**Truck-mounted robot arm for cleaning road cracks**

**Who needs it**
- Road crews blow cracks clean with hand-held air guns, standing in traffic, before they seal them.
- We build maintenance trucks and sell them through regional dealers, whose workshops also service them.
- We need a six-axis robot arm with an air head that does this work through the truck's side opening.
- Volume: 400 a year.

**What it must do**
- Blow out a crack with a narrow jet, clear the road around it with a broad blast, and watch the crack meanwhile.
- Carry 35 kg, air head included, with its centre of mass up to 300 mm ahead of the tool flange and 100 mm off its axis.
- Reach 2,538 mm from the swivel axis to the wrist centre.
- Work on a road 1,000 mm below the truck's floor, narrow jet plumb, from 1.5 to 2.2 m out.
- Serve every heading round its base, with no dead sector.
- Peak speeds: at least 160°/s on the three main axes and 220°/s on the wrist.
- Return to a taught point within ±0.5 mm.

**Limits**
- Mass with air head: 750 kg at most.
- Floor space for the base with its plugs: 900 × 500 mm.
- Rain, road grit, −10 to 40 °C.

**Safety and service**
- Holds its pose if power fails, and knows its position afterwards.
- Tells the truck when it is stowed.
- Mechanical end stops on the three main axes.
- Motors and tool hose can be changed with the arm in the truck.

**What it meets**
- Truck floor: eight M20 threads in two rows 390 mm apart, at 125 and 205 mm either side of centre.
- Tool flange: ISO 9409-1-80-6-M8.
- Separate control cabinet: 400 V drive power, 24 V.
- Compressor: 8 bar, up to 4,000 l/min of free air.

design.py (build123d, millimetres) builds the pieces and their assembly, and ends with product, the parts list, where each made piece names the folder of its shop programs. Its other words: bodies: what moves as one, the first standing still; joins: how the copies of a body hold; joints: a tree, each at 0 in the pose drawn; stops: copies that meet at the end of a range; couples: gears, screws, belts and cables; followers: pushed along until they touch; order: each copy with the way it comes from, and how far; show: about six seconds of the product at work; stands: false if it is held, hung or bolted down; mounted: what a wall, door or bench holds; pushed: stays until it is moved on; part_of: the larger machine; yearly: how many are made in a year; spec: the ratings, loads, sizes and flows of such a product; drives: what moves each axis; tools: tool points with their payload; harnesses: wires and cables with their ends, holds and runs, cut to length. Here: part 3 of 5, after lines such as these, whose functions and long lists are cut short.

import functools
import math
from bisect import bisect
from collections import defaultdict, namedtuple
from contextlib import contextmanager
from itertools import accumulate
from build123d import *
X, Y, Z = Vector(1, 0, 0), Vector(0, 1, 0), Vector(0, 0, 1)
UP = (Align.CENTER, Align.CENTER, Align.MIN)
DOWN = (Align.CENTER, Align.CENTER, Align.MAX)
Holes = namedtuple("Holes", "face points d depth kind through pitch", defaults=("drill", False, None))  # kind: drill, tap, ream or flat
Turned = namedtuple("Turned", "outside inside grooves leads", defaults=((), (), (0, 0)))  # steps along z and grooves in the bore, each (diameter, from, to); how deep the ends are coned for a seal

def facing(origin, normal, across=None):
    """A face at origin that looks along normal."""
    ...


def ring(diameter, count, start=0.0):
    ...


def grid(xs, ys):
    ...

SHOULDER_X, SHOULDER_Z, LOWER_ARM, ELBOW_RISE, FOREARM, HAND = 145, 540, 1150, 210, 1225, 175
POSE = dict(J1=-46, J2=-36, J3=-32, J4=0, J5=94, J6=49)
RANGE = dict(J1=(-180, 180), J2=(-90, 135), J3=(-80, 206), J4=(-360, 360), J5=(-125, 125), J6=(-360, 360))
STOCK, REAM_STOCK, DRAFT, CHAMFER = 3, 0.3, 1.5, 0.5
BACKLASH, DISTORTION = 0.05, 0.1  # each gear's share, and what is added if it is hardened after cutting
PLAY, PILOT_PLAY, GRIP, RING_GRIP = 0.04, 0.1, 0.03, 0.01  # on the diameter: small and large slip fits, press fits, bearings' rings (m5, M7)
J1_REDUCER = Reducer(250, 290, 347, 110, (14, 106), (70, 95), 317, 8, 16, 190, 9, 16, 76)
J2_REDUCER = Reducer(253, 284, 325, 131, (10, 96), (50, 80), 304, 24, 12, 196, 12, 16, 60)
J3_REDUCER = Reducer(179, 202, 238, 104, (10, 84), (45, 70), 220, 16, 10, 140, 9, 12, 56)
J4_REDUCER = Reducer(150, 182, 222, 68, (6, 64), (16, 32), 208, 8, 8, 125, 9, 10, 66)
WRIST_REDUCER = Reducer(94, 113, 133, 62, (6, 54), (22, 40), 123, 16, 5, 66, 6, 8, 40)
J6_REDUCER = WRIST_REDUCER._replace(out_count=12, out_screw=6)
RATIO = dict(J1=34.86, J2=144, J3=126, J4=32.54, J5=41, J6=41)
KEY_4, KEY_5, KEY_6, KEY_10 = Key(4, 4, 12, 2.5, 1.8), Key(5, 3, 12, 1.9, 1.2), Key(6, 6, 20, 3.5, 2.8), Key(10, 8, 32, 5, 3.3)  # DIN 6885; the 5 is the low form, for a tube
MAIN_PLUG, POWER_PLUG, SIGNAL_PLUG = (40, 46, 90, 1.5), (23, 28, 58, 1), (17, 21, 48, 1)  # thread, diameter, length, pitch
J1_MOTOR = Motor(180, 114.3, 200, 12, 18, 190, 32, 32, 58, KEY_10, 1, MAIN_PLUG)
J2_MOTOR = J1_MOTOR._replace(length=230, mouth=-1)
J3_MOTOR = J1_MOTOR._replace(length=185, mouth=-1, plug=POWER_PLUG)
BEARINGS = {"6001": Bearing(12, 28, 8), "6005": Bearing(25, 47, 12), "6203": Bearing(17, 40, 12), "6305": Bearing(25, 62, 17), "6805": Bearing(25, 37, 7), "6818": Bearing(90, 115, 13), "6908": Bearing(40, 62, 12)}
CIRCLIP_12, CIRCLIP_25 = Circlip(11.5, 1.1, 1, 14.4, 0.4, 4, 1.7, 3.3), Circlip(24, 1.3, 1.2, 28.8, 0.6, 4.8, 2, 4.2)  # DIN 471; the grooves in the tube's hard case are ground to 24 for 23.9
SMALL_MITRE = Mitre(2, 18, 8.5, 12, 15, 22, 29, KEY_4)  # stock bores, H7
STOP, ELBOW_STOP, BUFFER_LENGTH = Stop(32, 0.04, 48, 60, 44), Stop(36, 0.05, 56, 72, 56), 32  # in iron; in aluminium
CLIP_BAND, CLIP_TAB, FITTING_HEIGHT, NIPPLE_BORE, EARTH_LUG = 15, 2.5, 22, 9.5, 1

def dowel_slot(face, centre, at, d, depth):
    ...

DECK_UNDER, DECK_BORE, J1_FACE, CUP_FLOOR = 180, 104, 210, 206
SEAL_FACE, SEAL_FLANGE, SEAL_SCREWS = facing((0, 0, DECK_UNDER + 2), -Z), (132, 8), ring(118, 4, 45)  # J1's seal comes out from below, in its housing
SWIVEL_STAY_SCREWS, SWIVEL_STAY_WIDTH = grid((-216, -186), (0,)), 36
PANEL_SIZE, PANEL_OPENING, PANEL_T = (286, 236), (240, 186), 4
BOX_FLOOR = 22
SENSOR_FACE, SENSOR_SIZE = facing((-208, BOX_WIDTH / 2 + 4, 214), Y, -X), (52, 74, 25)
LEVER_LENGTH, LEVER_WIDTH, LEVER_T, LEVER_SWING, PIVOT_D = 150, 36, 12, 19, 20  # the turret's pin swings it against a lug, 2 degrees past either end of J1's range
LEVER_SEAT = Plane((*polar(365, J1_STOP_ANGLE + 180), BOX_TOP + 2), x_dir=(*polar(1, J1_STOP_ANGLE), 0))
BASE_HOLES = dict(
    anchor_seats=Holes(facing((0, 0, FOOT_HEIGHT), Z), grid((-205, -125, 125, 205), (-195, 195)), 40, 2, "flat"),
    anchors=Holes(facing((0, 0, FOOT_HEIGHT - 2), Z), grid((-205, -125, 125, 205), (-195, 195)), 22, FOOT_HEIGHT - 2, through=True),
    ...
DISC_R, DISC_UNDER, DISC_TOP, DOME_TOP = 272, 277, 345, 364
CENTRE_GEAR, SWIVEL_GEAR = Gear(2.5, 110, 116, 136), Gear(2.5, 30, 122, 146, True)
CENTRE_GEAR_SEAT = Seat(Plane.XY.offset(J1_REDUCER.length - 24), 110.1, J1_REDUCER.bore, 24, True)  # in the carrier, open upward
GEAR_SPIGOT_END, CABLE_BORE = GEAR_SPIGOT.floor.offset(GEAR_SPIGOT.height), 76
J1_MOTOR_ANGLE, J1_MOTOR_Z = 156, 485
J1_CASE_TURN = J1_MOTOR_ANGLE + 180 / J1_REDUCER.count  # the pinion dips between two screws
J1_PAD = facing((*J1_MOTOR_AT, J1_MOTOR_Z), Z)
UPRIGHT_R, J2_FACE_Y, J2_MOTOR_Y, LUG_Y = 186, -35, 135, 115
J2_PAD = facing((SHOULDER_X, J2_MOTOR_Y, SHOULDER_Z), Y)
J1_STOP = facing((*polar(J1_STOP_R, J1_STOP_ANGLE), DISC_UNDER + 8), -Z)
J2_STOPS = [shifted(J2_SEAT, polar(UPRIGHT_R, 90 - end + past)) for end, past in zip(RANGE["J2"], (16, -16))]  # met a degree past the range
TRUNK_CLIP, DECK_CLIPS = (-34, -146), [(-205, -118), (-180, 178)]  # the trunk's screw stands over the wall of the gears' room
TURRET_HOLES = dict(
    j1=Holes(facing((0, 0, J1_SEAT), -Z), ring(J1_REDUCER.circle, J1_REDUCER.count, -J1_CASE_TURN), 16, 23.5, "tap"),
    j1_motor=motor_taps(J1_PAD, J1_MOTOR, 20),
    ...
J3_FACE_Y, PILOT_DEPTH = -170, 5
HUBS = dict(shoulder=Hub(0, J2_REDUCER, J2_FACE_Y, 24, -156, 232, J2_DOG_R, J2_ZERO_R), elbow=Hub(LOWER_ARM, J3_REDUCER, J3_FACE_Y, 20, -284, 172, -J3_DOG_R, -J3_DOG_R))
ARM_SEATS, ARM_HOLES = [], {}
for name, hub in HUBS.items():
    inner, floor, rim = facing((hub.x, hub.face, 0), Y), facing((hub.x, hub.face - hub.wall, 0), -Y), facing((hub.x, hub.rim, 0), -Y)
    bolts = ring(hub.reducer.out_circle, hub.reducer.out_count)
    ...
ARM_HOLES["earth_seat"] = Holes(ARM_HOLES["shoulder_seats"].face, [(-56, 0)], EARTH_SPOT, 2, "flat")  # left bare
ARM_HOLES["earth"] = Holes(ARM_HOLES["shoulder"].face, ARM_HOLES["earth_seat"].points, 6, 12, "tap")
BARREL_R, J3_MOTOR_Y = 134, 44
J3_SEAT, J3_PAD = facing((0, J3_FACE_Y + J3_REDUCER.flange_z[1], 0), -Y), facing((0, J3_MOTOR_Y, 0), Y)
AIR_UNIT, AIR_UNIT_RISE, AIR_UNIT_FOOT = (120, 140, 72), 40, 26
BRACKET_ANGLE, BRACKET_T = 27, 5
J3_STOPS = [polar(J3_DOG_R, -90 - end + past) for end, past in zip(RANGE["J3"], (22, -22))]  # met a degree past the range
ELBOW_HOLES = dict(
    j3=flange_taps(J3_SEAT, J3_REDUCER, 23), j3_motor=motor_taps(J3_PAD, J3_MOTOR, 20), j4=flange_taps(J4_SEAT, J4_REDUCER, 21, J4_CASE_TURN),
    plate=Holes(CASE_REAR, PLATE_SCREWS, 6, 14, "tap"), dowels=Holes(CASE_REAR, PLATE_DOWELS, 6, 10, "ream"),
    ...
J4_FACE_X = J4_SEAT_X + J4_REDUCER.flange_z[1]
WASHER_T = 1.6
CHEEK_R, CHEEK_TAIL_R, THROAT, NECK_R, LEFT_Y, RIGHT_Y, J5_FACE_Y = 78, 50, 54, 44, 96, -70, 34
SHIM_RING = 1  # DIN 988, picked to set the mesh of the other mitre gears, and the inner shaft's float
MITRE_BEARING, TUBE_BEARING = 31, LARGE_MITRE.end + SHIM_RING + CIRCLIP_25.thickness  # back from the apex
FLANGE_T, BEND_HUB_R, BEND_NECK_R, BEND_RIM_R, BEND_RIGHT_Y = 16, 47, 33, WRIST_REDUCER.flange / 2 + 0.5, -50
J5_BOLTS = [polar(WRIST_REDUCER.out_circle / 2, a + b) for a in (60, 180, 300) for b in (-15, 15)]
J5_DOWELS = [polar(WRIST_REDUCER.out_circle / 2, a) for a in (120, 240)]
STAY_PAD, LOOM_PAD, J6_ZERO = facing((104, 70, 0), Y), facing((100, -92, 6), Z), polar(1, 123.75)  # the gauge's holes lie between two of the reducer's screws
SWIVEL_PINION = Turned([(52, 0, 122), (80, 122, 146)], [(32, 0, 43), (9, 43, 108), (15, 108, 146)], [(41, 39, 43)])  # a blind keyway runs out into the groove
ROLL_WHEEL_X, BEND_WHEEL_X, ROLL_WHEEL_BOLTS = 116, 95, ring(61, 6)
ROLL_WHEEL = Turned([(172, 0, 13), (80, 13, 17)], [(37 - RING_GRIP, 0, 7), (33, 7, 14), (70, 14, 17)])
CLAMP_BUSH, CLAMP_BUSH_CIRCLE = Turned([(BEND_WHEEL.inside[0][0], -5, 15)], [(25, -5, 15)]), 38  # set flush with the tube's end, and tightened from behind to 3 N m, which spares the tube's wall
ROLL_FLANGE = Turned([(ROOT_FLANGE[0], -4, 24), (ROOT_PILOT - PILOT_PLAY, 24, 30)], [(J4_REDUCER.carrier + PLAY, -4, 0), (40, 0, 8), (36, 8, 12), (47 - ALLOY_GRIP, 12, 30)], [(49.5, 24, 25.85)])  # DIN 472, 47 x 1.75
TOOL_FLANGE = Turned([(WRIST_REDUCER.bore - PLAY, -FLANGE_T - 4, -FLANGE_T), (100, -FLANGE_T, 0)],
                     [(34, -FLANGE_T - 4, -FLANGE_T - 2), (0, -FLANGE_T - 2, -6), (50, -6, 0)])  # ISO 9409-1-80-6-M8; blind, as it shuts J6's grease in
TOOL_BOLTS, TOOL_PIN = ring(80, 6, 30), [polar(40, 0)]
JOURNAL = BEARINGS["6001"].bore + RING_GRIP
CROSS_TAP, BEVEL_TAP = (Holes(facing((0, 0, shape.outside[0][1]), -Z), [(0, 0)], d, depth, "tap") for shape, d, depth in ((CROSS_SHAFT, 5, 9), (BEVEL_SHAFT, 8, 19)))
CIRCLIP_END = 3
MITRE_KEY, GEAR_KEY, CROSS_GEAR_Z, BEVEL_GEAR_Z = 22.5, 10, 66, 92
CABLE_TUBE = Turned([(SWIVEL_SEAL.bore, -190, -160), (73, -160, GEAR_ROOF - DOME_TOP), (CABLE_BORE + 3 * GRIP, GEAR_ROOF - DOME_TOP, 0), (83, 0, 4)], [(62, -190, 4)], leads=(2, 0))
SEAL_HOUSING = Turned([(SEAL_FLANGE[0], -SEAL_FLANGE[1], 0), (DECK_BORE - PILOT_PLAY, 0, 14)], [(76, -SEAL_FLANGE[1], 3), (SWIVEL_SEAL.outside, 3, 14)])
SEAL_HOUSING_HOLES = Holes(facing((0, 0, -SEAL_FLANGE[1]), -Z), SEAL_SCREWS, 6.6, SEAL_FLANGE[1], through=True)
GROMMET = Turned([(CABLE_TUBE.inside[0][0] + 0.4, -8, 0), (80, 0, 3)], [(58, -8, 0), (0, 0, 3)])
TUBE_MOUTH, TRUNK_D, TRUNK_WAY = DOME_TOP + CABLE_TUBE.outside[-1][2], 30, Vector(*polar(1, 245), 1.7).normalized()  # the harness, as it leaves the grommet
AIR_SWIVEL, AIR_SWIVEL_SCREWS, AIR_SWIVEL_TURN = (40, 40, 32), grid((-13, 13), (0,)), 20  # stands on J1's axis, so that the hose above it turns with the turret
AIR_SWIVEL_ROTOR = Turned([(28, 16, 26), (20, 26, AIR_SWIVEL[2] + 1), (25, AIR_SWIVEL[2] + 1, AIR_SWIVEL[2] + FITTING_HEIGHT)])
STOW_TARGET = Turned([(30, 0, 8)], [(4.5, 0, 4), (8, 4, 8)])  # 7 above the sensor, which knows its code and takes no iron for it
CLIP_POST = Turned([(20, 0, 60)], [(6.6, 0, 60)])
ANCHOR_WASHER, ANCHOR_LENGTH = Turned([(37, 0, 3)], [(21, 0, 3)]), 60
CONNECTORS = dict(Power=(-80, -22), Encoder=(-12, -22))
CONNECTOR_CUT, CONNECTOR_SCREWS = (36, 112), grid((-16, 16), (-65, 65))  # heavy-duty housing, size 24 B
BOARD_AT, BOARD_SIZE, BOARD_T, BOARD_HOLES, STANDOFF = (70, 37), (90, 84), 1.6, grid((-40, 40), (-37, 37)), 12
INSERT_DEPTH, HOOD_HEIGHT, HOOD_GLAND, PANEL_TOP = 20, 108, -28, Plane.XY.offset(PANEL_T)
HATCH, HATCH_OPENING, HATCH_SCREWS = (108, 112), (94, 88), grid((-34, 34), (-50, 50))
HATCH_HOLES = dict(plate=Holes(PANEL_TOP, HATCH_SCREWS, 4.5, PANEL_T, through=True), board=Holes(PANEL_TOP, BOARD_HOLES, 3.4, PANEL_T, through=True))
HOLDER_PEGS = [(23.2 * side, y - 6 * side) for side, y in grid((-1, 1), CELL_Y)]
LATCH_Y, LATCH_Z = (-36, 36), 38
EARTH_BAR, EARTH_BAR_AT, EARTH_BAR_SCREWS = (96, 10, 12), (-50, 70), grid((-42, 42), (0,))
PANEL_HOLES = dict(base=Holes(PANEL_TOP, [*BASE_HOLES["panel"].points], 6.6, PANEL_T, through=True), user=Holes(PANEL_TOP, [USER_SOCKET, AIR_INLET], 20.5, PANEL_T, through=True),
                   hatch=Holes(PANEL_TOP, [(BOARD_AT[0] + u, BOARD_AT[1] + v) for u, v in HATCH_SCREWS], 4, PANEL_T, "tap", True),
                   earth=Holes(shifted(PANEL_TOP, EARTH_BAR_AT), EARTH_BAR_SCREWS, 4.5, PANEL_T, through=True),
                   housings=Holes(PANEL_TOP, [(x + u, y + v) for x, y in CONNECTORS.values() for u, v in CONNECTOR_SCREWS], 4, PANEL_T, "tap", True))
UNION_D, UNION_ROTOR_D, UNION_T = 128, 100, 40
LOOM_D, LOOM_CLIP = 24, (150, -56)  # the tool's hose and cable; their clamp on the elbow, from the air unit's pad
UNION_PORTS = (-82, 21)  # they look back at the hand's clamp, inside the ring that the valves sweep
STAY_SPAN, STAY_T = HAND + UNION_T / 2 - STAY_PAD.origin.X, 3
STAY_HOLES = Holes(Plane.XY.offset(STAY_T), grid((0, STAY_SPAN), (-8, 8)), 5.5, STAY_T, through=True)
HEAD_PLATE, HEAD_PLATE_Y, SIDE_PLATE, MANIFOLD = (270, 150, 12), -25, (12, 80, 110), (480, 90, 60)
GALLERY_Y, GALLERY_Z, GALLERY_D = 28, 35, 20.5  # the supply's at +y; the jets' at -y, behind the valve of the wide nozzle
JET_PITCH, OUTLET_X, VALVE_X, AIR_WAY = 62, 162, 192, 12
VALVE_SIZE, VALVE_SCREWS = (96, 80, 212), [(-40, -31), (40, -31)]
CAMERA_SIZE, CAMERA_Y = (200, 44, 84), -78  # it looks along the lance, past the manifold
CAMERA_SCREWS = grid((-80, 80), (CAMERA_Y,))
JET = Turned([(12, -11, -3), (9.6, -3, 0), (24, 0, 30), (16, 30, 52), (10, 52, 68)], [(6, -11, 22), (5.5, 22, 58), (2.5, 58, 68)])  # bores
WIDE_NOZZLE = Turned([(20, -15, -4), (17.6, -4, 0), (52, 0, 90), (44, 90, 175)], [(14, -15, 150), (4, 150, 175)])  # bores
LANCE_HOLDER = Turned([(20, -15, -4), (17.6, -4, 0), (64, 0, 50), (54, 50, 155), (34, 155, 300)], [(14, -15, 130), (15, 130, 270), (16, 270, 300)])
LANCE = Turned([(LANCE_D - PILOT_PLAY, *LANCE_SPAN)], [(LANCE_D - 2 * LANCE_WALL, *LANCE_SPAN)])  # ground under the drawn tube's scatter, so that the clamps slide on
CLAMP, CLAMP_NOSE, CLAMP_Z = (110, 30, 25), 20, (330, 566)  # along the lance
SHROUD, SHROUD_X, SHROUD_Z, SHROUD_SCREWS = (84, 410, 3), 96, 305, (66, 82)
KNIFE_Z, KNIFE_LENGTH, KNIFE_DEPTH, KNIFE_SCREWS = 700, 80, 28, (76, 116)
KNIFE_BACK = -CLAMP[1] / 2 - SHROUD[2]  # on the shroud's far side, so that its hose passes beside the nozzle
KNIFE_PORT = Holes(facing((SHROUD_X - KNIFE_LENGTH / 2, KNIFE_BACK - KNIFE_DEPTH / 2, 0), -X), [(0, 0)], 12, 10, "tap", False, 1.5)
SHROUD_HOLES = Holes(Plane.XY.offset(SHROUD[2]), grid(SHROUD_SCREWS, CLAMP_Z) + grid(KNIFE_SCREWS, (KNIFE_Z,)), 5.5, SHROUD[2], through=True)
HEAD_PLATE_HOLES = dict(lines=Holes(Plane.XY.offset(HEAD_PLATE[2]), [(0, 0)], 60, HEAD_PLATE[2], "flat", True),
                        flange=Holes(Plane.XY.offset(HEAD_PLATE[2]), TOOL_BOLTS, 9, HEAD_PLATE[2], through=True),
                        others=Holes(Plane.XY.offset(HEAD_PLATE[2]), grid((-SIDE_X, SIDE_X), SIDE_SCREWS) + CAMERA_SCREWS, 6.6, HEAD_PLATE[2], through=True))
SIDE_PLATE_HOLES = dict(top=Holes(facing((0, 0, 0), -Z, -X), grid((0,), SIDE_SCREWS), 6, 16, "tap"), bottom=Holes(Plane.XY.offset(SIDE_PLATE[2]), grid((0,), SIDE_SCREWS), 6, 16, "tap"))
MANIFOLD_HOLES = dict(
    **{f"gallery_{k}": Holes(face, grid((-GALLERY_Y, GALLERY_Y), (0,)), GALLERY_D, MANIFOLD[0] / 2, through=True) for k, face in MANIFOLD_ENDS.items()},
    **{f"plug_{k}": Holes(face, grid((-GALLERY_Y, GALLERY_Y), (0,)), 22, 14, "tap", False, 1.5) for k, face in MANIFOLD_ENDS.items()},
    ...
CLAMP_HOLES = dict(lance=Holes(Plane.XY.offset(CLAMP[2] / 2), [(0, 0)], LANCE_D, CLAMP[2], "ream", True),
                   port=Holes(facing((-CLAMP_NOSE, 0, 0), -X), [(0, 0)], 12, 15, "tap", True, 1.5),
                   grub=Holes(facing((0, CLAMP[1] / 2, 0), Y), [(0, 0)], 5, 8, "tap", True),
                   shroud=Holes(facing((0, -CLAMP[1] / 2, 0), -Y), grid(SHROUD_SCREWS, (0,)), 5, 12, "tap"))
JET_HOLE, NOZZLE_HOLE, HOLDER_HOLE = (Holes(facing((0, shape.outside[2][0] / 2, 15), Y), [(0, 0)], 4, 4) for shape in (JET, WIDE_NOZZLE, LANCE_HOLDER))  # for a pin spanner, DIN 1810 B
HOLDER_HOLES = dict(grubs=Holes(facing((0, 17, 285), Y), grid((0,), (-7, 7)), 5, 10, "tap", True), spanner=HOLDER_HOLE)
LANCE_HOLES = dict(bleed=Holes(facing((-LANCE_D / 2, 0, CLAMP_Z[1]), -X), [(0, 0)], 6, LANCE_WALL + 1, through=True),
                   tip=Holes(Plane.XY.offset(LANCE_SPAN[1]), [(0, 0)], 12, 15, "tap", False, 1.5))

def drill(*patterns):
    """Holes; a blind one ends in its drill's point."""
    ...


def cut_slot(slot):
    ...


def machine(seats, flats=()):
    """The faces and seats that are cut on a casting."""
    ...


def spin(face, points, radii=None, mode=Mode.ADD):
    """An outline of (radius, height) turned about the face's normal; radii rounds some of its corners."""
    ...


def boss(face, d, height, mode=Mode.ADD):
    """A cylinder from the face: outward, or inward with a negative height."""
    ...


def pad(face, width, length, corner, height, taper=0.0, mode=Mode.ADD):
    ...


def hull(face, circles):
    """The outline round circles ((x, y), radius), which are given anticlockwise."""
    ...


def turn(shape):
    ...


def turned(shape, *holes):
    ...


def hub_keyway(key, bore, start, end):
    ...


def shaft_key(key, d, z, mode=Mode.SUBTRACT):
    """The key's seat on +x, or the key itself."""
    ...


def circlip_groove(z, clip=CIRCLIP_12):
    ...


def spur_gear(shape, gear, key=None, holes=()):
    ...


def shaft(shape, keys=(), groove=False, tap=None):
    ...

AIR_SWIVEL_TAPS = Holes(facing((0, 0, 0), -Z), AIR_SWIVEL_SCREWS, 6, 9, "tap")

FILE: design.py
SWIVEL_STAY_HOLES = dict(base=Holes(Plane.XY.offset(BRACKET_T), SWIVEL_STAY_SCREWS, 6, BRACKET_T, "tap", True),
                         swivel=Holes(Plane.XY.offset(BRACKET_T).rotated((0, 0, AIR_SWIVEL_TURN)), AIR_SWIVEL_SCREWS, 6.6, BRACKET_T, through=True))


def make_swivel_stay():
    with BuildPart() as stay:
        extrude(hull(Plane.XY, [(SWIVEL_STAY_SCREWS[0], SWIVEL_STAY_WIDTH / 2), ((0, 0), AIR_SWIVEL[0] / 2 + 4)]), amount=BRACKET_T, dir=Z)
        drill(*SWIVEL_STAY_HOLES.values())
    return stay.part


def make_stop_lever():
    with BuildPart() as lever:
        with BuildSketch():
            SlotCenterPoint((LEVER_LENGTH / 2, 0), (0, 0), LEVER_WIDTH)
            Circle(PIVOT_D / 2 + 0.15, mode=Mode.SUBTRACT)
        extrude(amount=LEVER_T)
    return lever.part


def make_connector_plate():
    with BuildPart() as plate:
        pad(Plane.XY, *PANEL_SIZE, 8, PANEL_T)
        for at in CONNECTORS.values():
            pad(Plane((*at, 0)), *CONNECTOR_CUT, 2, PANEL_T, mode=Mode.SUBTRACT)
        pad(Plane((*BOARD_AT, 0)), *HATCH_OPENING, 2, PANEL_T, mode=Mode.SUBTRACT)
        drill(*PANEL_HOLES.values())
    return plate.part


def make_battery_cover():
    with BuildPart() as cover:
        pad(Plane.XY, *HATCH, 5, PANEL_T)
        drill(*HATCH_HOLES.values())
    return cover.part


def make_battery_board():
    with BuildPart() as board:
        Box(*BOARD_SIZE, BOARD_T, align=UP)
        drill(*(Holes(Plane.XY.offset(BOARD_T), points, d, BOARD_T, through=True) for points, d in ((BOARD_HOLES, 3.2), (HOLDER_PEGS, 2.6))))
    return board.part


# ---- Tool head
def make_union_stay():
    with BuildPart() as stay:
        pad(Plane((STAY_SPAN / 2, 0, 0)), STAY_SPAN + 18, 32, 4, STAY_T)
        drill(STAY_HOLES)
    return stay.part


def block(size, holes, y=0):
    with BuildPart() as piece:
        with Locations((0, y, 0)):
            Box(*size, align=UP)
        drill(*holes)
    return piece.part

def make_head_plate():
    return block(HEAD_PLATE, HEAD_PLATE_HOLES.values(), HEAD_PLATE_Y)


def make_side_plate():
    return block(SIDE_PLATE, SIDE_PLATE_HOLES.values())


def make_manifold():
    with BuildPart() as manifold:
        Box(*MANIFOLD, align=UP)
        chamfer(manifold.edges().filter_by(Axis.Z), CHAMFER)
        drill(*MANIFOLD_HOLES.values())
    return manifold.part


def make_jet():
    return turned(JET, JET_HOLE)


def make_wide_nozzle():
    return turned(WIDE_NOZZLE, NOZZLE_HOLE)


def make_lance_holder():
    return turned(LANCE_HOLDER, *HOLDER_HOLES.values())


def make_lance():
    return turned(LANCE, *LANCE_HOLES.values())


def make_lance_clamp():
    with BuildPart() as clamp:
        with Locations((CLAMP[0] / 2 - CLAMP_NOSE, 0, 0)):
            Box(*CLAMP)
        drill(*CLAMP_HOLES.values())
    return clamp.part


def make_shroud():
    with BuildPart() as shroud:
        pad(Plane((SHROUD_X, SHROUD_Z + SHROUD[1] / 2, 0)), *SHROUD[:2], 6, SHROUD[2])
        drill(SHROUD_HOLES)
    return shroud.part


# ---- Bought: reducers, with z from the output face toward the input
def reducer_case(r):
    (start, end), (low, high) = r.body_z, r.flange_z
    third = (end - start) / 3
    shape = Turned([(r.body, start, low), (r.flange, low, high), (r.body, high, end)], [(r.carrier + 0.2, start, start + third), (r.carrier - 12, start + third, end - third), (r.carrier + 0.2, end - third, end)])
    return turned(shape, Holes(Plane.XY.offset(high), ring(r.circle, r.count), 1.1 * r.screw, high - low, through=True))


def carrier_taps(r, start=0):
    return Holes(facing((0, 0, 0), -Z), ring(r.out_circle, r.out_count, start), r.out_screw, 2 * r.out_screw, "tap")


def reducer_carrier(r, *holes, bore=None):
    """The output: two discs on the main bearings, with the cycloid stage between them."""
    start, end = r.body_z
    low, high = start + (end - start) / 3 - 0.1, end - (end - start) / 3 + 0.1
    return turned(Turned([(r.carrier, 0, low), (r.carrier - 14, low, high), (r.carrier, high, r.length)], bore or [(r.bore, 0, r.length)]), *holes)


def make_j1_carrier():
    with BuildPart() as carrier:
        add(reducer_carrier(J1_REDUCER, carrier_taps(J1_REDUCER)))
        machine([CENTRE_GEAR_SEAT])
    return carrier.part


def make_centre_gear():
    g, seat = CENTRE_GEAR, GEAR_SPIGOT_END.origin.Z - J1_FACE
    bore = [(J1_REDUCER.bore, 86.1, seat - 1), (108, seat - 1, seat), (BEARINGS["6818"].outside - GRIP, seat, g.end)]
    return spur_gear(Turned([(110, 86.1, 95.9), (104, 95.9, g.start), (g.module * (g.teeth + 2), g.start, g.end)], bore), g)


def input_shape(r, m, motor_z, grip):
    """An input gear hangs on its motor's shaft, drawn against the shaft's end by a screw through so much steel."""
    start, floor, end = r.length - 34, motor_z - m.shaft_length, motor_z - 15
    return Turned([(r.bore - 2, start, r.length), (50, r.length, end)], [(15, start, floor - grip), (9, floor - grip, floor), (m.shaft, floor, end)])


INPUTS = dict(J2=input_shape(J2_REDUCER, J2_MOTOR, J2_MOTOR_Y - J2_FACE_Y, 14), J3=input_shape(J3_REDUCER, J3_MOTOR, J3_MOTOR_Y - J3_FACE_Y, 64))


def input_gear(shape):
    with BuildPart() as gear:
        turn(shape)
        hub_keyway(KEY_10, *shape.inside[-1])
    return gear.part


J4_INPUT_END = J4_FACE_X - ROLL_WHEEL_X - ROLL_WHEEL.inside[-1][1]
J4_INPUT_TAPS = Holes(Plane.XY.offset(J4_INPUT_END), ROLL_WHEEL_BOLTS, 4, 8, "tap")
J5_INPUT_SPAN = (24, BEVEL_GEAR_Z - J5_FACE_Y - BEARINGS["6001"].width)  # between its two bearings in the carrier
J6_FRONT_BEARING = -FLANGE_T - TOOL_FLANGE.outside[0][1]  # against the tool flange's spigot, which takes the mitre gear's thrust
J6_INPUT_TAP = CROSS_TAP._replace(face=Plane.XY.offset(HAND - FLANGE_T - CROSS_TAP.face.origin.Z))
J5_CARRIER_HOLES = [Holes(Plane.XY.offset(WRIST_REDUCER.length), J5_BOLTS, 14, 9, "flat"), Holes(Plane.XY.offset(WRIST_REDUCER.length - 9), J5_BOLTS, 8.5, 53, through=True), Holes(facing((0, 0, 0), -Z), J5_DOWELS[:1], 6, 8, "flat")]
J5_CARRIER_SLOT = dowel_slot(facing((0, 0, 0), -Z), *J5_DOWELS, 6, 8)


def make_j4_carrier():
    r = J4_REDUCER
    return reducer_carrier(r, carrier_taps(r), bore=[(r.bore, 0, 54), (78.1, 54, 64), (70.1, 64, r.length)])


def make_j4_centre_gear():
    return turned(Turned([(78, 54.1, 63.9), (70, 63.9, J4_INPUT_END)], [(52, 54.1, J4_INPUT_END)]), J4_INPUT_TAPS)


def make_j5_carrier():
    seat, (front, back) = BEARINGS["6001"].outside - RING_GRIP, J5_INPUT_SPAN
    with BuildPart() as carrier:
        add(reducer_carrier(WRIST_REDUCER, *J5_CARRIER_HOLES, bore=[(seat, 0, front), (24, front, back), (seat, back, WRIST_REDUCER.length)]))
        cut_slot(J5_CARRIER_SLOT)
    return carrier.part


def make_j5_input():
    (front, back), width = J5_INPUT_SPAN, BEARINGS["6001"].width
    steps = [(JOURNAL, front - width - CIRCLIP_END, front), (16, front, front + 2), (22, front + 2, back - 2), (16, back - 2, back), (JOURNAL, back, back + width + 20)]
    with BuildPart() as piece:
        add(shaft(Turned(steps), [(KEY_4, 12, back + width + GEAR_KEY)], True))
        circlip_groove(front - width - CIRCLIP_12.slot)
    return piece.part


def make_j6_carrier():
    return reducer_carrier(J6_REDUCER, carrier_taps(J6_REDUCER, 15), bore=[(J6_REDUCER.bore - RING_GRIP, 0, J6_REDUCER.length)])


def make_j6_input():
    apex, (bore, _, width) = HAND - FLANGE_T, BEARINGS["6203"]
    front, seat, shoulder = J6_FRONT_BEARING + width, apex - MITRE_BEARING - width, apex - SMALL_MITRE.end - SHIM_RING
    steps = [(bore + RING_GRIP, J6_FRONT_BEARING, front), (22, front, 24), (J6_REDUCER.bore - 2, 24, 58), (22, 58, seat), (bore + RING_GRIP, seat, shoulder), (JOURNAL, shoulder, J6_INPUT_TAP.face.origin.Z)]
    return shaft(Turned(steps), [(KEY_4, 12, apex - MITRE_KEY)], tap=J6_INPUT_TAP)


def mitre_gear(g, *holes):
    """A straight bevel gear of 45 degrees, with z back from its apex."""
    m, pitch, s = g.module, g.module * g.teeth / 2, math.sqrt(0.5)
    toe = 1 - g.face * s / pitch
    at = lambda rise, along=1: ((pitch + rise * s) * along, (pitch - rise * s) * along)
    widths = [(-1.25 * m, 0.42 * m), (-0.6 * m, 0.6 * m), (0, 0.785 * m), (0.6 * m, 1.05 * m), (1.15 * m, 1.36 * m)]
    gap = [Vector(at(rise)[0], side * (half + 1.5 * BACKLASH), at(rise)[1]) for side in (1, -1) for rise, half in widths[::side]]
    cutter = Solid.make_loft([Wire.make_polygon([p * k for p in gap]) for k in (toe - 0.05, 1.05)], True)
    with BuildPart() as gear:
        back = at(-2.6 * m)
        spin(Plane.XY, [(g.bore / 2, g.front), (2 * pitch * toe - g.front, g.front), at(m, toe), at(m), back, (g.hub / 2, back[1]), (g.hub / 2, g.end), (g.bore / 2, g.end)])
        add([Rot(0, 0, (k + 0.5) * 360 / g.teeth) * cutter for k in range(g.teeth)], mode=Mode.SUBTRACT)
        hub_keyway(g.key, g.bore, g.front, g.end)
        if holes:
            drill(*holes)
    return gear.part


# ---- Bought: servo motors, with the shaft along +z from the flange's face
def socket_foot(plug):
    return max(plug[1], 28)


def motor_sockets(m):
    """The mouths of the power and the encoder socket: angled on the main motors, straight on the wrist motors."""
    sockets = ((72 - m.length, m.plug), (20 - m.length, SIGNAL_PLUG))
    return [facing((m.square / 2 + 5 + socket_foot(plug) / 2, -28 * m.mouth, z), Y * m.mouth) if m.mouth else facing((m.square / 2 + 16, 0, z), X) for z, plug in sockets]


def rotor_line(m, gap):
    """Shaft, magnets, brake disc and encoder disc; with a gap, the room that they turn in."""
    r, journal = 0.26 * m.square, m.shaft / 2 + gap / 20
    discs = [(r, -m.flange - 14, 66 - m.length), (1.3 * r, 44 - m.length, 36 - m.length), (0.9 * r, -m.length - 6, -m.length - 9)]
    steps = [p for radius, top, low in discs for p in ((journal, top + gap / 5), (radius + gap, top + gap / 5), (radius + gap, low - gap / 5), (journal, low - gap / 5))]
    return [(0, m.shaft_length), (journal - CHAMFER, m.shaft_length), (journal, m.shaft_length - CHAMFER), *steps[:-1], (0, steps[-1][1])]


def motor_case(m):
    corners = ring(m.circle, 4, 45)
    with BuildPart() as case:
        with BuildSketch(Plane.XY.offset(-m.flange)):
            RectangleRounded(m.square, m.square, 0.2 * m.square)
            with PolarLocations(m.circle / 2 + 20, 4, 45):  # flutes for the screws
                SlotCenterToCenter(40, 2.2 * m.screw, mode=Mode.SUBTRACT)
        extrude(amount=m.flange - m.length)
        for z in (-m.flange - 12, 52 - m.length):  # joints of the end shields
            with BuildSketch(Plane.XY.offset(z)):
                Rectangle(2 * m.square, 2 * m.square)
                RectangleRounded(m.square - 3, m.square - 3, 0.2 * m.square, mode=Mode.SUBTRACT)
            extrude(amount=-2, mode=Mode.SUBTRACT)
        pad(Plane.XY, m.square, m.square, 0.08 * m.square, -m.flange)
        boss(Plane.XY, m.pilot, 3)
        spin(Plane.XY.offset(-m.length), [(0, 0), (0.36 * m.square, 0), (0.33 * m.square, -m.cap), (0, -m.cap)], {2: 6})
        for mouth, plug in zip(motor_sockets(m), (m.plug, SIGNAL_PLUG)):
            boss(mouth, plug[0], -13)
            foot, size = mouth.offset(-12), socket_foot(plug)
            pad(foot.shift_origin(foot.origin - X * 3) if m.mouth else foot, size + 10 if m.mouth else size, size, 4, -size if m.mouth else -6)
        drill(Holes(Plane.XY, corners, 1.1 * m.screw, m.flange, through=True))
        spin(Plane.XY, rotor_line(m, 1), mode=Mode.SUBTRACT)
    return case.part


def shaft_tap(m):
    return Holes(Plane.XY.offset(m.shaft_length), [(0, 0)], 8 if m.shaft > 20 else 6, 17 if m.shaft > 20 else 14, "tap")


def motor_rotor(m):
    with BuildPart() as rotor:
        spin(Plane.XY, rotor_line(m, 0))
        shaft_key(m.key, m.shaft, m.shaft_length - 4 - m.key.length / 2, Mode.ADD)
        drill(shaft_tap(m))
    return rotor.part


# ---- Bought: standard parts
HEADS = {3: (5.5, 2.5), 4: (7, 3), 5: (8.5, 4), 6: (10, 5), 8: (13, 6), 10: (16, 8), 12: (18, 10), 16: (24, 14)}  # ISO 4762: head, key


def hexagon(z, across, height, mode=Mode.ADD):
    with BuildSketch(Plane.XY.offset(z)) as outline:
        RegularPolygon(across / 2, 6, major_radius=False)
    extrude(outline.sketch, amount=height, mode=mode)


def cap_screw(d, length):
    head, key = HEADS[d]
    with BuildPart() as screw:
        spin(Plane.XY, [(0, -length), (d / 2, -length), (d / 2, 0), (head / 2, 0), (head / 2, 0.9 * d), (head / 2 - 0.1 * d, d), (0, d)])
        hexagon(d, key, -0.55 * d, Mode.SUBTRACT)
    return screw.part


def headless_screw(d, length, key, socket):
    with BuildPart() as screw:
        Cylinder(d / 2, length, align=DOWN)
        hexagon(0, key, -socket, Mode.SUBTRACT)
    return screw.part


def screw_plug(d, length, collar, height, key):
    with BuildPart() as plug:
        turn(Turned([(d, -length, 0), (collar, 0, height)]))
        hexagon(height, key, -5, Mode.SUBTRACT)
    return plug.part


def bearing_ring(size, outer):
    b = BEARINGS[size]
    race = b.bore + 0.32 * (b.outside - b.bore)
    with BuildPart() as part:
        Cylinder((b.outside if outer else race) / 2, b.width, align=UP)
        Hole((race + 0.1 if outer else b.bore) / 2)
    return part.part


def parallel_key(key):
    with BuildPart() as part:
        with BuildSketch():
            SlotOverall(key.length, key.width)
        extrude(amount=key.height)
    return part.part


def circlip(c):
    across = c.gap / 2 + 0.44 * c.lug
    with BuildPart() as clip:
        with BuildSketch():
            with Locations((0, c.offset)):
                Circle(c.outside / 2)
            with Locations(*grid((-across, across), (-math.sqrt((c.groove / 2 + 0.4 * c.lug) ** 2 - across ** 2),))):
                Circle(c.lug / 2)
                Circle(c.hole / 2, mode=Mode.SUBTRACT)
            Circle(c.groove / 2, mode=Mode.SUBTRACT)
            Rectangle(c.gap, c.outside, align=(Align.CENTER, Align.MAX), mode=Mode.SUBTRACT)
        extrude(amount=c.thickness)
    return clip.part


def plain_ring(shape):
    (d, _, thickness), bore = shape.outside[0], shape.inside[0][0]
    with BuildPart() as washer:
        Cylinder(d / 2, thickness, align=UP)
        Hole(bore / 2)
    return washer.part


def needle_cup(cup):
    return turned(Turned([(cup.outside, 0, cup.width)], [(cup.bore + PLAY, 0, cup.width)]))


def lip_seal(size, dust_lip=False):
    """As it sits on its shaft, with the grease at +z."""
    r, rim, w = size.bore / 2, size.outside / 2, size.width
    with BuildPart() as seal:
        spin(Plane.XY, [*([(r, 0.4), (r, 0)] if dust_lip else [(r + 1.5, 0)]), (rim, 0), (rim, w), (rim - 2, w), (rim - 2, 2), (r + 2.1, 2), (r + 2.5, w - 0.4), (r + 1.5, w - 0.4), (r, w - 2), (r + 1.5, 2)])
    return seal.part


def make_bore_circlip():
    d = ROLL_FLANGE.grooves[0][0]
    with BuildPart() as clip:
        with BuildSketch():
            Circle(d / 2)
            with Locations((0, -1)):
                Circle(d / 2 - 3.4, mode=Mode.SUBTRACT)
            with Locations((-7, -20), (7, -20)):
                Circle(3.2)
                Circle(1.25, mode=Mode.SUBTRACT)
            Rectangle(8, d, align=(Align.CENTER, Align.MAX), mode=Mode.SUBTRACT)
        extrude(amount=1.75)
    return clip.part


def make_clamp_bush():
    back = CLAMP_BUSH.inside[0][1]
    with BuildPart() as bush:
        turn(CLAMP_BUSH)
        for at in ring(CLAMP_BUSH_CIRCLE, 6):
            boss(Plane((*at, back)), HEADS[5][0], -5)
        with BuildSketch(Plane.XY.offset(back - 5)), PolarLocations(CLAMP_BUSH_CIRCLE / 2, 6):
            RegularPolygon(HEADS[5][1] / 2, 6, major_radius=False)
        extrude(amount=3, mode=Mode.SUBTRACT)
    return bush.part


def make_anchor_bolt():
    with BuildPart() as bolt:
        hexagon(0, 30, 12.5)
        spin(Plane.XY, [(0, 0), (18, 0), (18, 10.3), (14.5, 12.5), (0, 12.5)], mode=Mode.INTERSECT)
        boss(Plane.XY, 20, -ANCHOR_LENGTH)
    return bolt.part


def make_grommet():
    """As it sits, with the harness slanting through its membrane."""
    with BuildPart() as grommet:
        turn(GROMMET)
        boss(Plane(TRUNK_WAY * -40, z_dir=TRUNK_WAY), TRUNK_D + 2, 80, Mode.SUBTRACT)
    return grommet.part


EARTH_BAR_TAPS = Holes(facing((0, 0, 0), -Z), EARTH_BAR_SCREWS, 4, EARTH_BAR[2], "tap", True)


def make_standoff():
    with BuildPart() as standoff:
        hexagon(0, 5.5, STANDOFF)
        Hole(1.5)
    return standoff.part


# ---- Bought: wiring and air
def round_plug(plug):
    thread, d, length, _ = plug
    with BuildPart() as part:
        turn(Turned([(d, -10, 8), (d - 4, 8, length - 22), (d - 8, length - 22, length - 10)]))
        boss(Plane.XY, thread, -10, Mode.SUBTRACT)
    return part.part


def panel_part(thread, length, across, nose, height, bore):
    """What is screwed into a wall at z = 0: a thread below, a hexagon and a nose above."""
    with BuildPart() as part:
        turn(Turned([(thread, -length, 0), (nose, 0, height)], [(bore, -length, height)] if bore else ()))
        hexagon(0, across, 7)
        if bore:
            Hole(bore / 2)
    return part.part


def lock_nut(thread, across):
    with BuildPart() as nut:
        hexagon(0, across, 5)
        Hole(thread / 2)
    return nut.part


def clip_eye(d):
    """The middle of a P-clip's loop, from its screw; the cable runs along x."""
    return Vector(0, -d / 2 - 12, d / 2 + 3)


def p_clip(d):
    eye = facing(clip_eye(d) - X * CLIP_BAND / 2, X)
    with BuildPart() as clip:
        boss(eye, d + 6, CLIP_BAND)
        with Locations((0, 8, 0)):
            Box(CLIP_BAND, d / 2 + 22, CLIP_TAB, align=(Align.CENTER, Align.MAX, Align.MIN))
        boss(eye, d, CLIP_BAND, Mode.SUBTRACT)
        Hole(3.3)
    return clip.part


def make_connector_housing():
    with BuildPart() as housing:
        pad(Plane.XY, 43, 140, 4, 4)
        pad(Plane.XY, 43, 118, 5, 28)
        pad(Plane.XY, 34, 104, 2, -INSERT_DEPTH)
        for side, y in grid((-1, 1), LATCH_Y):  # locking levers
            boss(facing((0, y, 16), X * side), 8, 23)
            pad(facing((22 * side, y, 28), X * side), 18, 38, 6, 2)
            boss(facing((0, y, LATCH_Z), X * side), 5, 26, Mode.SUBTRACT)
        drill(Holes(Plane.XY.offset(4), CONNECTOR_SCREWS, 4.5, 4, through=True))
    return housing.part


def make_connector_hood():
    with BuildPart() as hood:
        with BuildSketch(Plane.YZ) as side:
            Polygon((-59, 28), (59, 28), (59, 50), (10, HOOD_HEIGHT - 22), (-59, HOOD_HEIGHT - 22), align=None)
            fillet(side.vertices().filter_by(lambda v: v.Y > 30), 10)
        extrude(amount=21.5, both=True)
        boss(Plane((0, HOOD_GLAND, HOOD_HEIGHT)), 34, -24)
        for y in LATCH_Y:
            boss(facing((-26, y, LATCH_Z), X), 5, 52)
    return hood.part


def make_stow_sensor():
    width, height, depth = SENSOR_SIZE
    with BuildPart() as sensor:
        pad(Plane((0, 11, 0)), width, height, 5, depth)
        drill(Holes(Plane.XY.offset(depth), BASE_HOLES["sensor"].points, 10, 4, "flat"), Holes(Plane.XY.offset(depth), BASE_HOLES["sensor"].points, 5.5, depth, through=True))
    return sensor.part


def make_air_swivel():
    (race, start, end), (neck, _, _), _ = AIR_SWIVEL_ROTOR.outside
    with BuildPart() as swivel:
        pad(Plane.XY, *AIR_SWIVEL[:2], 6, AIR_SWIVEL[2])
        boss(Plane.XY.offset(start - 0.1), race + 0.1, end - start + 0.2, Mode.SUBTRACT)
        boss(Plane.XY.offset(end), neck + 0.1, AIR_SWIVEL[2], Mode.SUBTRACT)
        drill(AIR_SWIVEL_TAPS)
    return swivel.part


def make_air_unit():
    """Main valve, regulator and signal terminals in one case; its y points down."""
    with BuildPart() as unit:
        pad(Plane((0, -AIR_UNIT_RISE, 0)), *AIR_UNIT[:2], 8, AIR_UNIT[2])
        fillet(unit.edges().group_by(Axis.Z)[-1], 4)
        drill(Holes(Plane.XY.offset(AIR_UNIT[2]), ELBOW_HOLES["valve"].points, 12, AIR_UNIT[2] - AIR_UNIT_FOOT, "flat"),
              Holes(Plane.XY.offset(AIR_UNIT_FOOT), ELBOW_HOLES["valve"].points, 6.6, AIR_UNIT_FOOT, through=True))
    return unit.part


def make_air_knob():
    with BuildPart() as knob:
        spin(facing((-8, AIR_UNIT[1] / 2 - AIR_UNIT_RISE, 40), Y), [(0, 0), (14, 0), (14, 6), (22, 6), (20, 46), (0, 46)], {4: 6})
    return knob.part


UNION_TAPS = Holes(facing((STAY_PAD.origin.Y, 0, UNION_T / 2), X), grid((-8, 8), (0,)), 5, 9, "tap")
UNION_SLOT = dowel_slot(facing((0, 0, 0), -Z), (0, 0), *TOOL_PIN, 8, 9)
CAMERA_TAPS = Holes(facing((0, 0, 0), -Z, -X), CAMERA_SCREWS, 6, 10, "tap")
KNIFE_TAPS = Holes(facing((0, KNIFE_BACK, 0), Y), grid(KNIFE_SCREWS, (0,)), 5, 8, "tap")


def make_union_rotor():
    shape = Turned([(50, -5, 0), (UNION_ROTOR_D + 4, 0, 3.9), (UNION_ROTOR_D, 3.9, UNION_T - 3.9), (UNION_ROTOR_D + 4, UNION_T - 3.9, UNION_T)])
    with BuildPart() as rotor:
        turn(shape)
        drill(Holes(Plane.XY.offset(UNION_T), TOOL_BOLTS, 9, UNION_T, through=True))
        cut_slot(UNION_SLOT)
    return rotor.part


def make_union_stator():
    with BuildPart() as stator:
        turn(Turned([(UNION_D, 4, UNION_T - 4)]))
        pad(UNION_TAPS.face, 76, 28, 4, -28)
        extrude(hull(Plane.XY.offset(4), [((0, 0), 40), (UNION_PORTS, 22)]), amount=24, dir=Z)
        Hole(UNION_ROTOR_D / 2 + 0.05)
        drill(UNION_TAPS)
    return stator.part


def make_jet_valve():
    width, depth, height = VALVE_SIZE
    with BuildPart() as valve:
        with BuildSketch(Plane.XZ.offset(-depth / 2)) as side:
            Polygon((-width / 2, 58), (width / 2, 58), (width / 2, height - 60), (width / 2 - 24, height), (24 - width / 2, height), (-width / 2, height - 60), align=None)
            fillet(side.vertices(), 20)
        extrude(amount=depth - 18)
        fillet(valve.faces().filter_by(Axis.Y).edges(), 12)
        pad(Plane((0, 9, 0)), width - 22, depth - 26, 14, 70)
        pad(Plane.XY, width, depth, 5, 14)
        boss(facing((0, 18 - depth / 2, 146), -Y), 26, -4, Mode.SUBTRACT)
        boss(facing((0, 22 - depth / 2, 146), -Y), 16, 6)  # hand override
        drill(Holes(Plane.XY.offset(14), VALVE_SCREWS, 6.6, 14, through=True))
        boss(Plane.XY.offset(2), 2 * (VALVE_X - OUTLET_X) + 14, 10, Mode.SUBTRACT)  # the air's way, open; the manifold blanks the outlets that it has no use for
        for x, y in grid((0,), (-GALLERY_Y, GALLERY_Y)) + grid((OUTLET_X - VALVE_X, VALVE_X - OUTLET_X), (0,)):
            boss(Plane((x, y, 0)), AIR_WAY, 4, Mode.SUBTRACT)
    return valve.part


def make_road_camera():
    with BuildPart() as camera:
        pad(Plane((0, CAMERA_Y, 12)), *CAMERA_SIZE[:2], 8, CAMERA_SIZE[2] - 12)
        for at in CAMERA_SCREWS:
            boss(Plane((*at, 0)), 18, 12)
        for x in (-60, 60):
            boss(Plane((x, CAMERA_Y, CAMERA_SIZE[2])), 34, 6)
        drill(CAMERA_TAPS)
    return camera.part


def make_air_knife():
    with BuildPart() as knife:
        with BuildSketch(Plane.YZ.offset(SHROUD_X)):
            Polygon((KNIFE_BACK, -13), (KNIFE_BACK, 24), (KNIFE_BACK - 7, 24), (KNIFE_BACK - KNIFE_DEPTH, 10), (KNIFE_BACK - KNIFE_DEPTH, -13), align=None)
        extrude(amount=KNIFE_LENGTH / 2, both=True)
        drill(KNIFE_TAPS, KNIFE_PORT)
    return knife.part


# ---- Where the links stand
BASE = Pos(0, 0, ANCHOR_LENGTH - ANCHOR_WASHER.outside[0][2] - BASE_HOLES["anchors"].depth) * Rot(0, 0, 180)  # on the truck's floor, into which the anchor bolts reach
TURRET = BASE * Rot(0, 0, POSE["J1"])
ARM = TURRET * Pos(SHOULDER_X, 0, SHOULDER_Z) * Rot(0, POSE["J2"] - 90, 0)
ELBOW = ARM * Pos(LOWER_ARM, 0, 0) * Rot(0, 90 - POSE["J3"], 0)
FORE = ELBOW * Pos(0, 0, ELBOW_RISE) * Rot(POSE["J4"], 0, 0)
WRIST = FORE * Pos(FOREARM, 0, 0)
BEND = WRIST * Rot(0, POSE["J5"], 0)
TOOL = BEND * facing((HAND, 0, 0), X).location * Rot(0, 0, POSE["J6"])


# ---- Fitting: each copy gets its place, its body and its step here
# Screws are grade 12.9, set with thread locker but for the earth screws. Covers, and faces that shut grease or oil in, get liquid gasket; the tool's threads and the lance's seats get sealant
# The elbow's gear case and the J4 reducer run in one oil bath, with filler, level and drain plugs; the other gears and reducers in grease, each room with an inlet and an outlet
PLACES, BODIES, JOINS, JOINTS, COUPLES = defaultdict(list), defaultdict(list), [], [], []
STEPS = [[]]


def point(place, *at):
    return [round(v, 3) for v in (place * Pos(*at)).position]


def way(place, along=Z):
    return [round(v, 6) for v in (place * Pos(along)).position - place.position]


def on(frame, face, at=(0, 0), lift=0.0, turn=0.0):
    return frame * face.location * Pos(*at, lift) * Rot(0, 0, turn)


def flipped(place):
    return place * Rot(180, 0, 0)


def lay(piece, body, place):
    PLACES[piece].append(place)
    BODIES[body].append(f"{piece}-{len(PLACES[piece])}")
    return BODIES[body][-1]


def step(names, place, side, travel):
    STEPS[-1].append({"put": names, "from": way(place, side), "travel": travel} if STEPS[-1] else {"put": names})


def round_the_corner(place, side, travel, further=0):
    """The last step's copy comes in by one more move, from that side."""
    last = STEPS[-1][-1]
    moves = last.get("path") or [Vector(last.pop("from")) * (last.pop("travel") + further)]
    last["path"] = [[round(v, 3) for v in move] for move in (*moves, Vector(way(place, side)) * travel)]


def put(piece, body, place, side=Z, travel=80, press=()):
    """One copy, which comes from that side of its own frame."""
    name = lay(piece, body, place)
    step([name], place, side, travel)
    JOINS.extend([name, other, "press"] for other in press)
    return name


def put_unit(place, side, travel, *parts):
    """The parts of a bought unit, each (piece, body) or (piece, body, turn)."""
    names = [lay(piece, body, place * Rot(0, 0, sum(turn))) for piece, body, *turn in parts]
    step(names, place, side, travel)
    return names


@contextmanager
def group(name, place, side, travel):
    STEPS.append([])
    yield
    steps = STEPS.pop()
    STEPS[-1].append({"group": name, "steps": steps})
    step([f"@{name}"], place, side, travel)


def fill(piece, body, frame, holes, lift=0.0, travel=30):
    places = [on(frame, holes.face, at, lift) for at in holes.points]
    names = [lay(piece, body, place) for place in places]
    step(names, places[0], Z, travel)
    return names


def screws(d, length, body, frame, holes, lift=0.0, travel=0):
    """Cap screws whose heads bear at lift above the holes' face."""
    return fill(f"Screw M{d}x{length}", body, frame, holes, lift, travel or length + 2)


def screw(d, length, body, place, lift):
    return screws(d, length, body, place, Holes(Plane.XY, [(0, 0)], d, 0), lift)


def washered_screw(d, length, body, place):
    """A cap screw that comes with its washer on it."""
    with group(f"M{d} screw {len(PLACES[f'Washer M{d}']) + 1}", place, Z, length):
        screw(d, length, body, place, WASHER_T)
        put(f"Washer M{d}", body, place, -Z, length + 2)


def bearing(size, place, side, inner, outer, travel=30):
    """inner and outer: (body, the copy that the ring is pressed on or in); a ring that is a push fit has only its body."""
    rings = put_unit(place, side, travel, (f"Bearing {size} inner", inner[0]), (f"Bearing {size} outer", outer[0]))
    JOINS.extend([name, seat[1], "press"] for name, seat in zip(rings, (inner, outer)) if len(seat) > 1)


def key(seat, body, place, carrier):
    size, d, z = seat
    return put(f"Key {size.width}", body, on(place, facing((d / 2 - size.shaft_depth, 0, z), X, Z)), travel=8, press=[carrier])


def hinge(name, parent, child, place):
    JOINTS.append({"name": name, "type": "hinge", "on": parent, "moves": child, "at": point(place, 0, 0, 0), "axis": way(place)})
    if name in RANGE:
        JOINTS[-1]["range"] = [end - POSE[name] for end in RANGE[name]]


def geared(body, parent, place, drive, ratio, between, unit=False):
    """A shaft on a hinge of its own, which turns with another."""
    hinge(body, parent, body, place)
    COUPLES.append({"follows": body, "drive": drive, "ratio": ratio, "between": between} | ({"unit": True} if unit else {}))


def meshing(phase, teeth, toward, other):
    """The turn of a gear of other teeth that stands at the angle toward from a gear turned by phase."""
    return toward + 180 + 180 / other - (phase - toward) * teeth / other


def stop(body, place, link, pieces=("Stop pin", "Stop buffer"), size=STOP):
    pin = put(pieces[0], body, place, travel=size.sink + 10, press=[link])
    JOINS.append([put(pieces[1], body, place, travel=BUFFER_LENGTH + 10), pin, "glue"])


def main_motor(axis, body, frame, holes):
    """The motor goes in with its reducer's input gear on its shaft."""
    (motor, place), shape = MOTORS[axis], INPUTS[axis]
    _, head, floor = shape.inside[1]
    tip = place * Pos(0, 0, motor.shaft_length)
    with group(f"{axis} drive", place, -Z, 170):
        put_unit(place, Z, 0, (f"{axis} motor", body), (f"{axis} rotor", f"{axis} rotor"))
        put(f"{axis} input gear", f"{axis} rotor", flipped(tip) * Pos(0, 0, -floor), -Z, 60)
        screw(8, floor - head + 16, f"{axis} rotor", tip, floor - head)
    screws(12, 35, body, frame, holes, motor.flange)


def gland(name, body, wall, side):
    """Gland and nut are closed round the harness, and slid in from that side."""
    with group(f"{name} gland", GLANDS[name], side, 56):
        put("Cable gland", body, GLANDS[name])
        put("Gland nut", body, flipped(GLANDS[name] * Pos(0, 0, -wall)), travel=12)


CLIPS, GLANDS = {}, {}


def clip(name, d, body, place, post=False):
    rise = CLIP_POST.outside[0][2] * post
    if post:
        put("Clip post", body, place, travel=30)
    top = place * Pos(0, 0, rise)
    CLIPS[name] = {"by": put(f"Cable clip {d}", body, top, travel=20), "at": point(top, *clip_eye(d)), "along": way(top, X)}
    screw(6, 75 if post else 10, body, top, CLIP_TAB)


# Base and J1
put("Base", "base", BASE)
with group("base clamp", BASE, Z, 24):
    clip("base", LOOM_D, "base", BASE * Pos(BASE_HOLES["clip"].face.from_local_coords((*BASE_HOLES["clip"].points[0], -BOX_FLOOR))) * Rot(0, 0, 190), True)  # keeps the loop off the floor
round_the_corner(BASE, -X, 260)

EARTHS = {link: on(frame, holes["earth"].face, holes["earth"].points[0], turn=turn) for link, frame, holes, turn in (("base", BASE, BASE_HOLES, 180), ("lower arm", ARM, ARM_HOLES, 0))}
EARTH_SCREWS = [*screw(6, 10, "base", EARTHS["base"], EARTH_LUG)]
LEVER = on(BASE, LEVER_SEAT)
put("Stop lever", "stop lever", LEVER, travel=40)
put("Lever pivot", "base", LEVER, travel=50, press=["Base-1"])
hinge("stop lever", "base", "stop lever", LEVER)
JOINTS[-1] |= {"range": [-LEVER_SWING, LEVER_SWING]}
put("Stow sensor", "base", on(BASE, SENSOR_FACE))
screws(5, 30, "base", BASE, BASE_HOLES["sensor"], SENSOR_SIZE[2] - 4)
J1 = TURRET * Pos(0, 0, J1_FACE)
hinge("J1", "base", "turret", J1)
with group("swivel", J1, Z, 200):
    put("Turret", "turret", TURRET)
    with group("J1 reducer", J1, -Z, 160):
        put_unit(J1, Z, 0, ("J1 reducer case", "turret", J1_CASE_TURN), ("J1 reducer carrier", "base", -POSE["J1"]))
        with group("centre gear", J1, Z, 40):
            put("J1 centre gear", "J1 input", J1 * Rot(0, 0, J1_MOTOR_ANGLE))
            bearing("6818", TURRET * Pos(GEAR_SPIGOT_END.origin), Z, ("turret",), ("J1 input", "J1 centre gear-1"))
    screws(16, 45, "turret", TURRET, TURRET_HOLES["j1"], 25)
    put("Stow target", "turret", on(TURRET, TURRET_HOLES["target"].face), travel=20)
    screws(4, 12, "turret", TURRET, TURRET_HOLES["target"], STOW_TARGET.inside[0][2])
    stop("turret", on(TURRET, J1_STOP), "Turret-1")
screws(16, 50, "base", BASE, BASE_HOLES["carrier"])
put("Cable tube", "turret", TURRET * Pos(0, 0, DOME_TOP), travel=560, press=["Turret-1"])
place = BASE * Pos(SEAL_FACE.origin)
with group("swivel seal", place, -Z, 200):
    put("Seal housing", "base", place)
    put("Swivel seal", "base", place * Pos(0, 0, SEAL_HOUSING.inside[-1][1]), travel=20, press=["Seal housing-1"])
screws(6, 20, "base", place, SEAL_HOUSING_HOLES)
put("Edge bush", "turret", TURRET * Pos(0, 0, DOME_TOP + CABLE_TUBE.inside[0][1]), -Z, 30, ["Cable tube-1"])
STAY = BASE * Pos(0, 0, BOX_FLOOR)
SWIVEL = STAY * Pos(0, 0, BRACKET_T) * Rot(0, 0, AIR_SWIVEL_TURN)
with group("air swivel", STAY, X, 80):
    put("Swivel stay", "base", STAY)
    put_unit(SWIVEL, Z, 20, ("Air swivel", "base"), ("Air swivel rotor", "turret"))
    screws(6, 12, "base", SWIVEL, AIR_SWIVEL_TAPS, BRACKET_T)
round_the_corner(BASE, -Z, 100)
screws(6, 20, "base", BASE, BASE_HOLES["stay"])
fill("Grease plug", "turret", TURRET, TURRET_HOLES["j1_grease"])
fill("Grease plug", "turret", TURRET, TURRET_HOLES["j2_grease"])
clip("trunk", TRUNK_D, "turret", TURRET * Pos(*TRUNK_CLIP, DOME_TOP) * Rot(0, 0, -112))
clip("rear", 50, "turret", TURRET * Pos(*DECK_CLIPS[0], DISC_TOP) * Rot(0, 0, -58))
clip("side", 50, "turret", TURRET * Pos(*DECK_CLIPS[1], DISC_TOP) * Rot(0, 0, 200))
clip("rise", 50, "turret", on(TURRET, TURRET_HOLES["post"].face, turn=90), True)
MOTORS = {"J1": (J1_MOTOR, on(TURRET, facing(J1_PAD.origin, -Z, Y))), "J2": (J2_MOTOR, on(TURRET, facing(J2_PAD.origin, -Y, -X))), "J3": (J3_MOTOR, on(ELBOW, facing(J3_PAD.origin, -Y, Z)))}
place = MOTORS["J1"][1]
with group("swivel motor", place, -Z, 260):
    phase = 90 - meshing(J1_MOTOR_ANGLE, CENTRE_GEAR.teeth, J1_MOTOR_ANGLE, SWIVEL_GEAR.teeth)
    put_unit(place, Z, 0, ("J1 motor", "turret"), ("J1 rotor", "J1 rotor", phase))
    pinion = place * Pos(0, 0, J1_MOTOR.shaft_length - SWIVEL_PINION.inside[0][2]) * Rot(0, 0, phase)
    put("Swivel pinion", "J1 rotor", pinion)
    screw(8, 80, "J1 rotor", pinion, SWIVEL_PINION.inside[-1][1])
screws(12, 35, "turret", TURRET, TURRET_HOLES["j1_motor"], J1_MOTOR.flange)
geared("J1 input", "turret", J1, "J1", -RATIO["J1"], ["J1 centre gear-1", "J1 reducer carrier-1"], True)
geared("J1 rotor", "turret", place, "J1 input", CENTRE_GEAR.teeth / SWIVEL_GEAR.teeth, ["Swivel pinion-1", "J1 centre gear-1"])

# J2 and the lower arm
J2 = on(TURRET, facing((SHOULDER_X, J2_FACE_Y, SHOULDER_Z), Y))
hinge("J2", "turret", "lower arm", J2)
for face in J2_STOPS:
    stop("turret", on(TURRET, face), "Turret-1")
put_unit(J2, -Z, 330, ("J2 reducer case", "turret"), ("J2 reducer carrier", "lower arm", POSE["J2"] - 90))
screws(12, 50, "turret", TURRET, TURRET_HOLES["j2"], 30)
with group("lower arm", J2, -Z, 300):
    put("Lower arm", "lower arm", ARM)
    for name in HUBS:
        fill("Grease plug", "lower arm", ARM, ARM_HOLES[f"{name}_grease"])
screws(16, 50, "lower arm", ARM, ARM_HOLES["shoulder"])
EARTH_SCREWS += screw(6, 10, "lower arm", EARTHS["lower arm"], EARTH_LUG)
main_motor("J2", "turret", TURRET, TURRET_HOLES["j2_motor"])
geared("J2 rotor", "turret", J2, "J2", RATIO["J2"], ["J2 input gear-1", "J2 reducer carrier-1"], True)

# J3 and the elbow
J3 = on(ELBOW, facing((0, J3_FACE_Y, 0), Y))
hinge("J3", "lower arm", "elbow", flipped(J3))
with group("elbow", J3, Z, 200):
    put("Elbow housing", "elbow", ELBOW)
    put_unit(J3, -Z, 120, ("J3 reducer case", "elbow"), ("J3 reducer carrier", "lower arm", POSE["J3"] - 90))
    screws(10, 45, "elbow", ELBOW, ELBOW_HOLES["j3"], 25)
    put("Cable bracket", "elbow", on(ELBOW, J3_SEAT))
    screws(8, 20, "elbow", ELBOW, ELBOW_HOLES["bracket"], BRACKET_T)
    for at in J3_STOPS:
        stop("elbow", on(ELBOW, J3_SEAT, at), "Elbow housing-1", ("Elbow stop pin", "Elbow buffer"), ELBOW_STOP)
    fill("Grease plug", "elbow", ELBOW, ELBOW_HOLES["drain"])
    fill("Grease plug", "elbow", ELBOW, ELBOW_HOLES["j3_grease"])
    fill("Grease plug", "elbow", ELBOW, ELBOW_HOLES["gear_grease"])
screws(12, 40, "lower arm", ARM, ARM_HOLES["elbow"])
main_motor("J3", "elbow", ELBOW, ELBOW_HOLES["j3_motor"])
geared("J3 rotor", "elbow", J3, "J3", RATIO["J3"], ["J3 input gear-1", "J3 reducer carrier-1"], True)
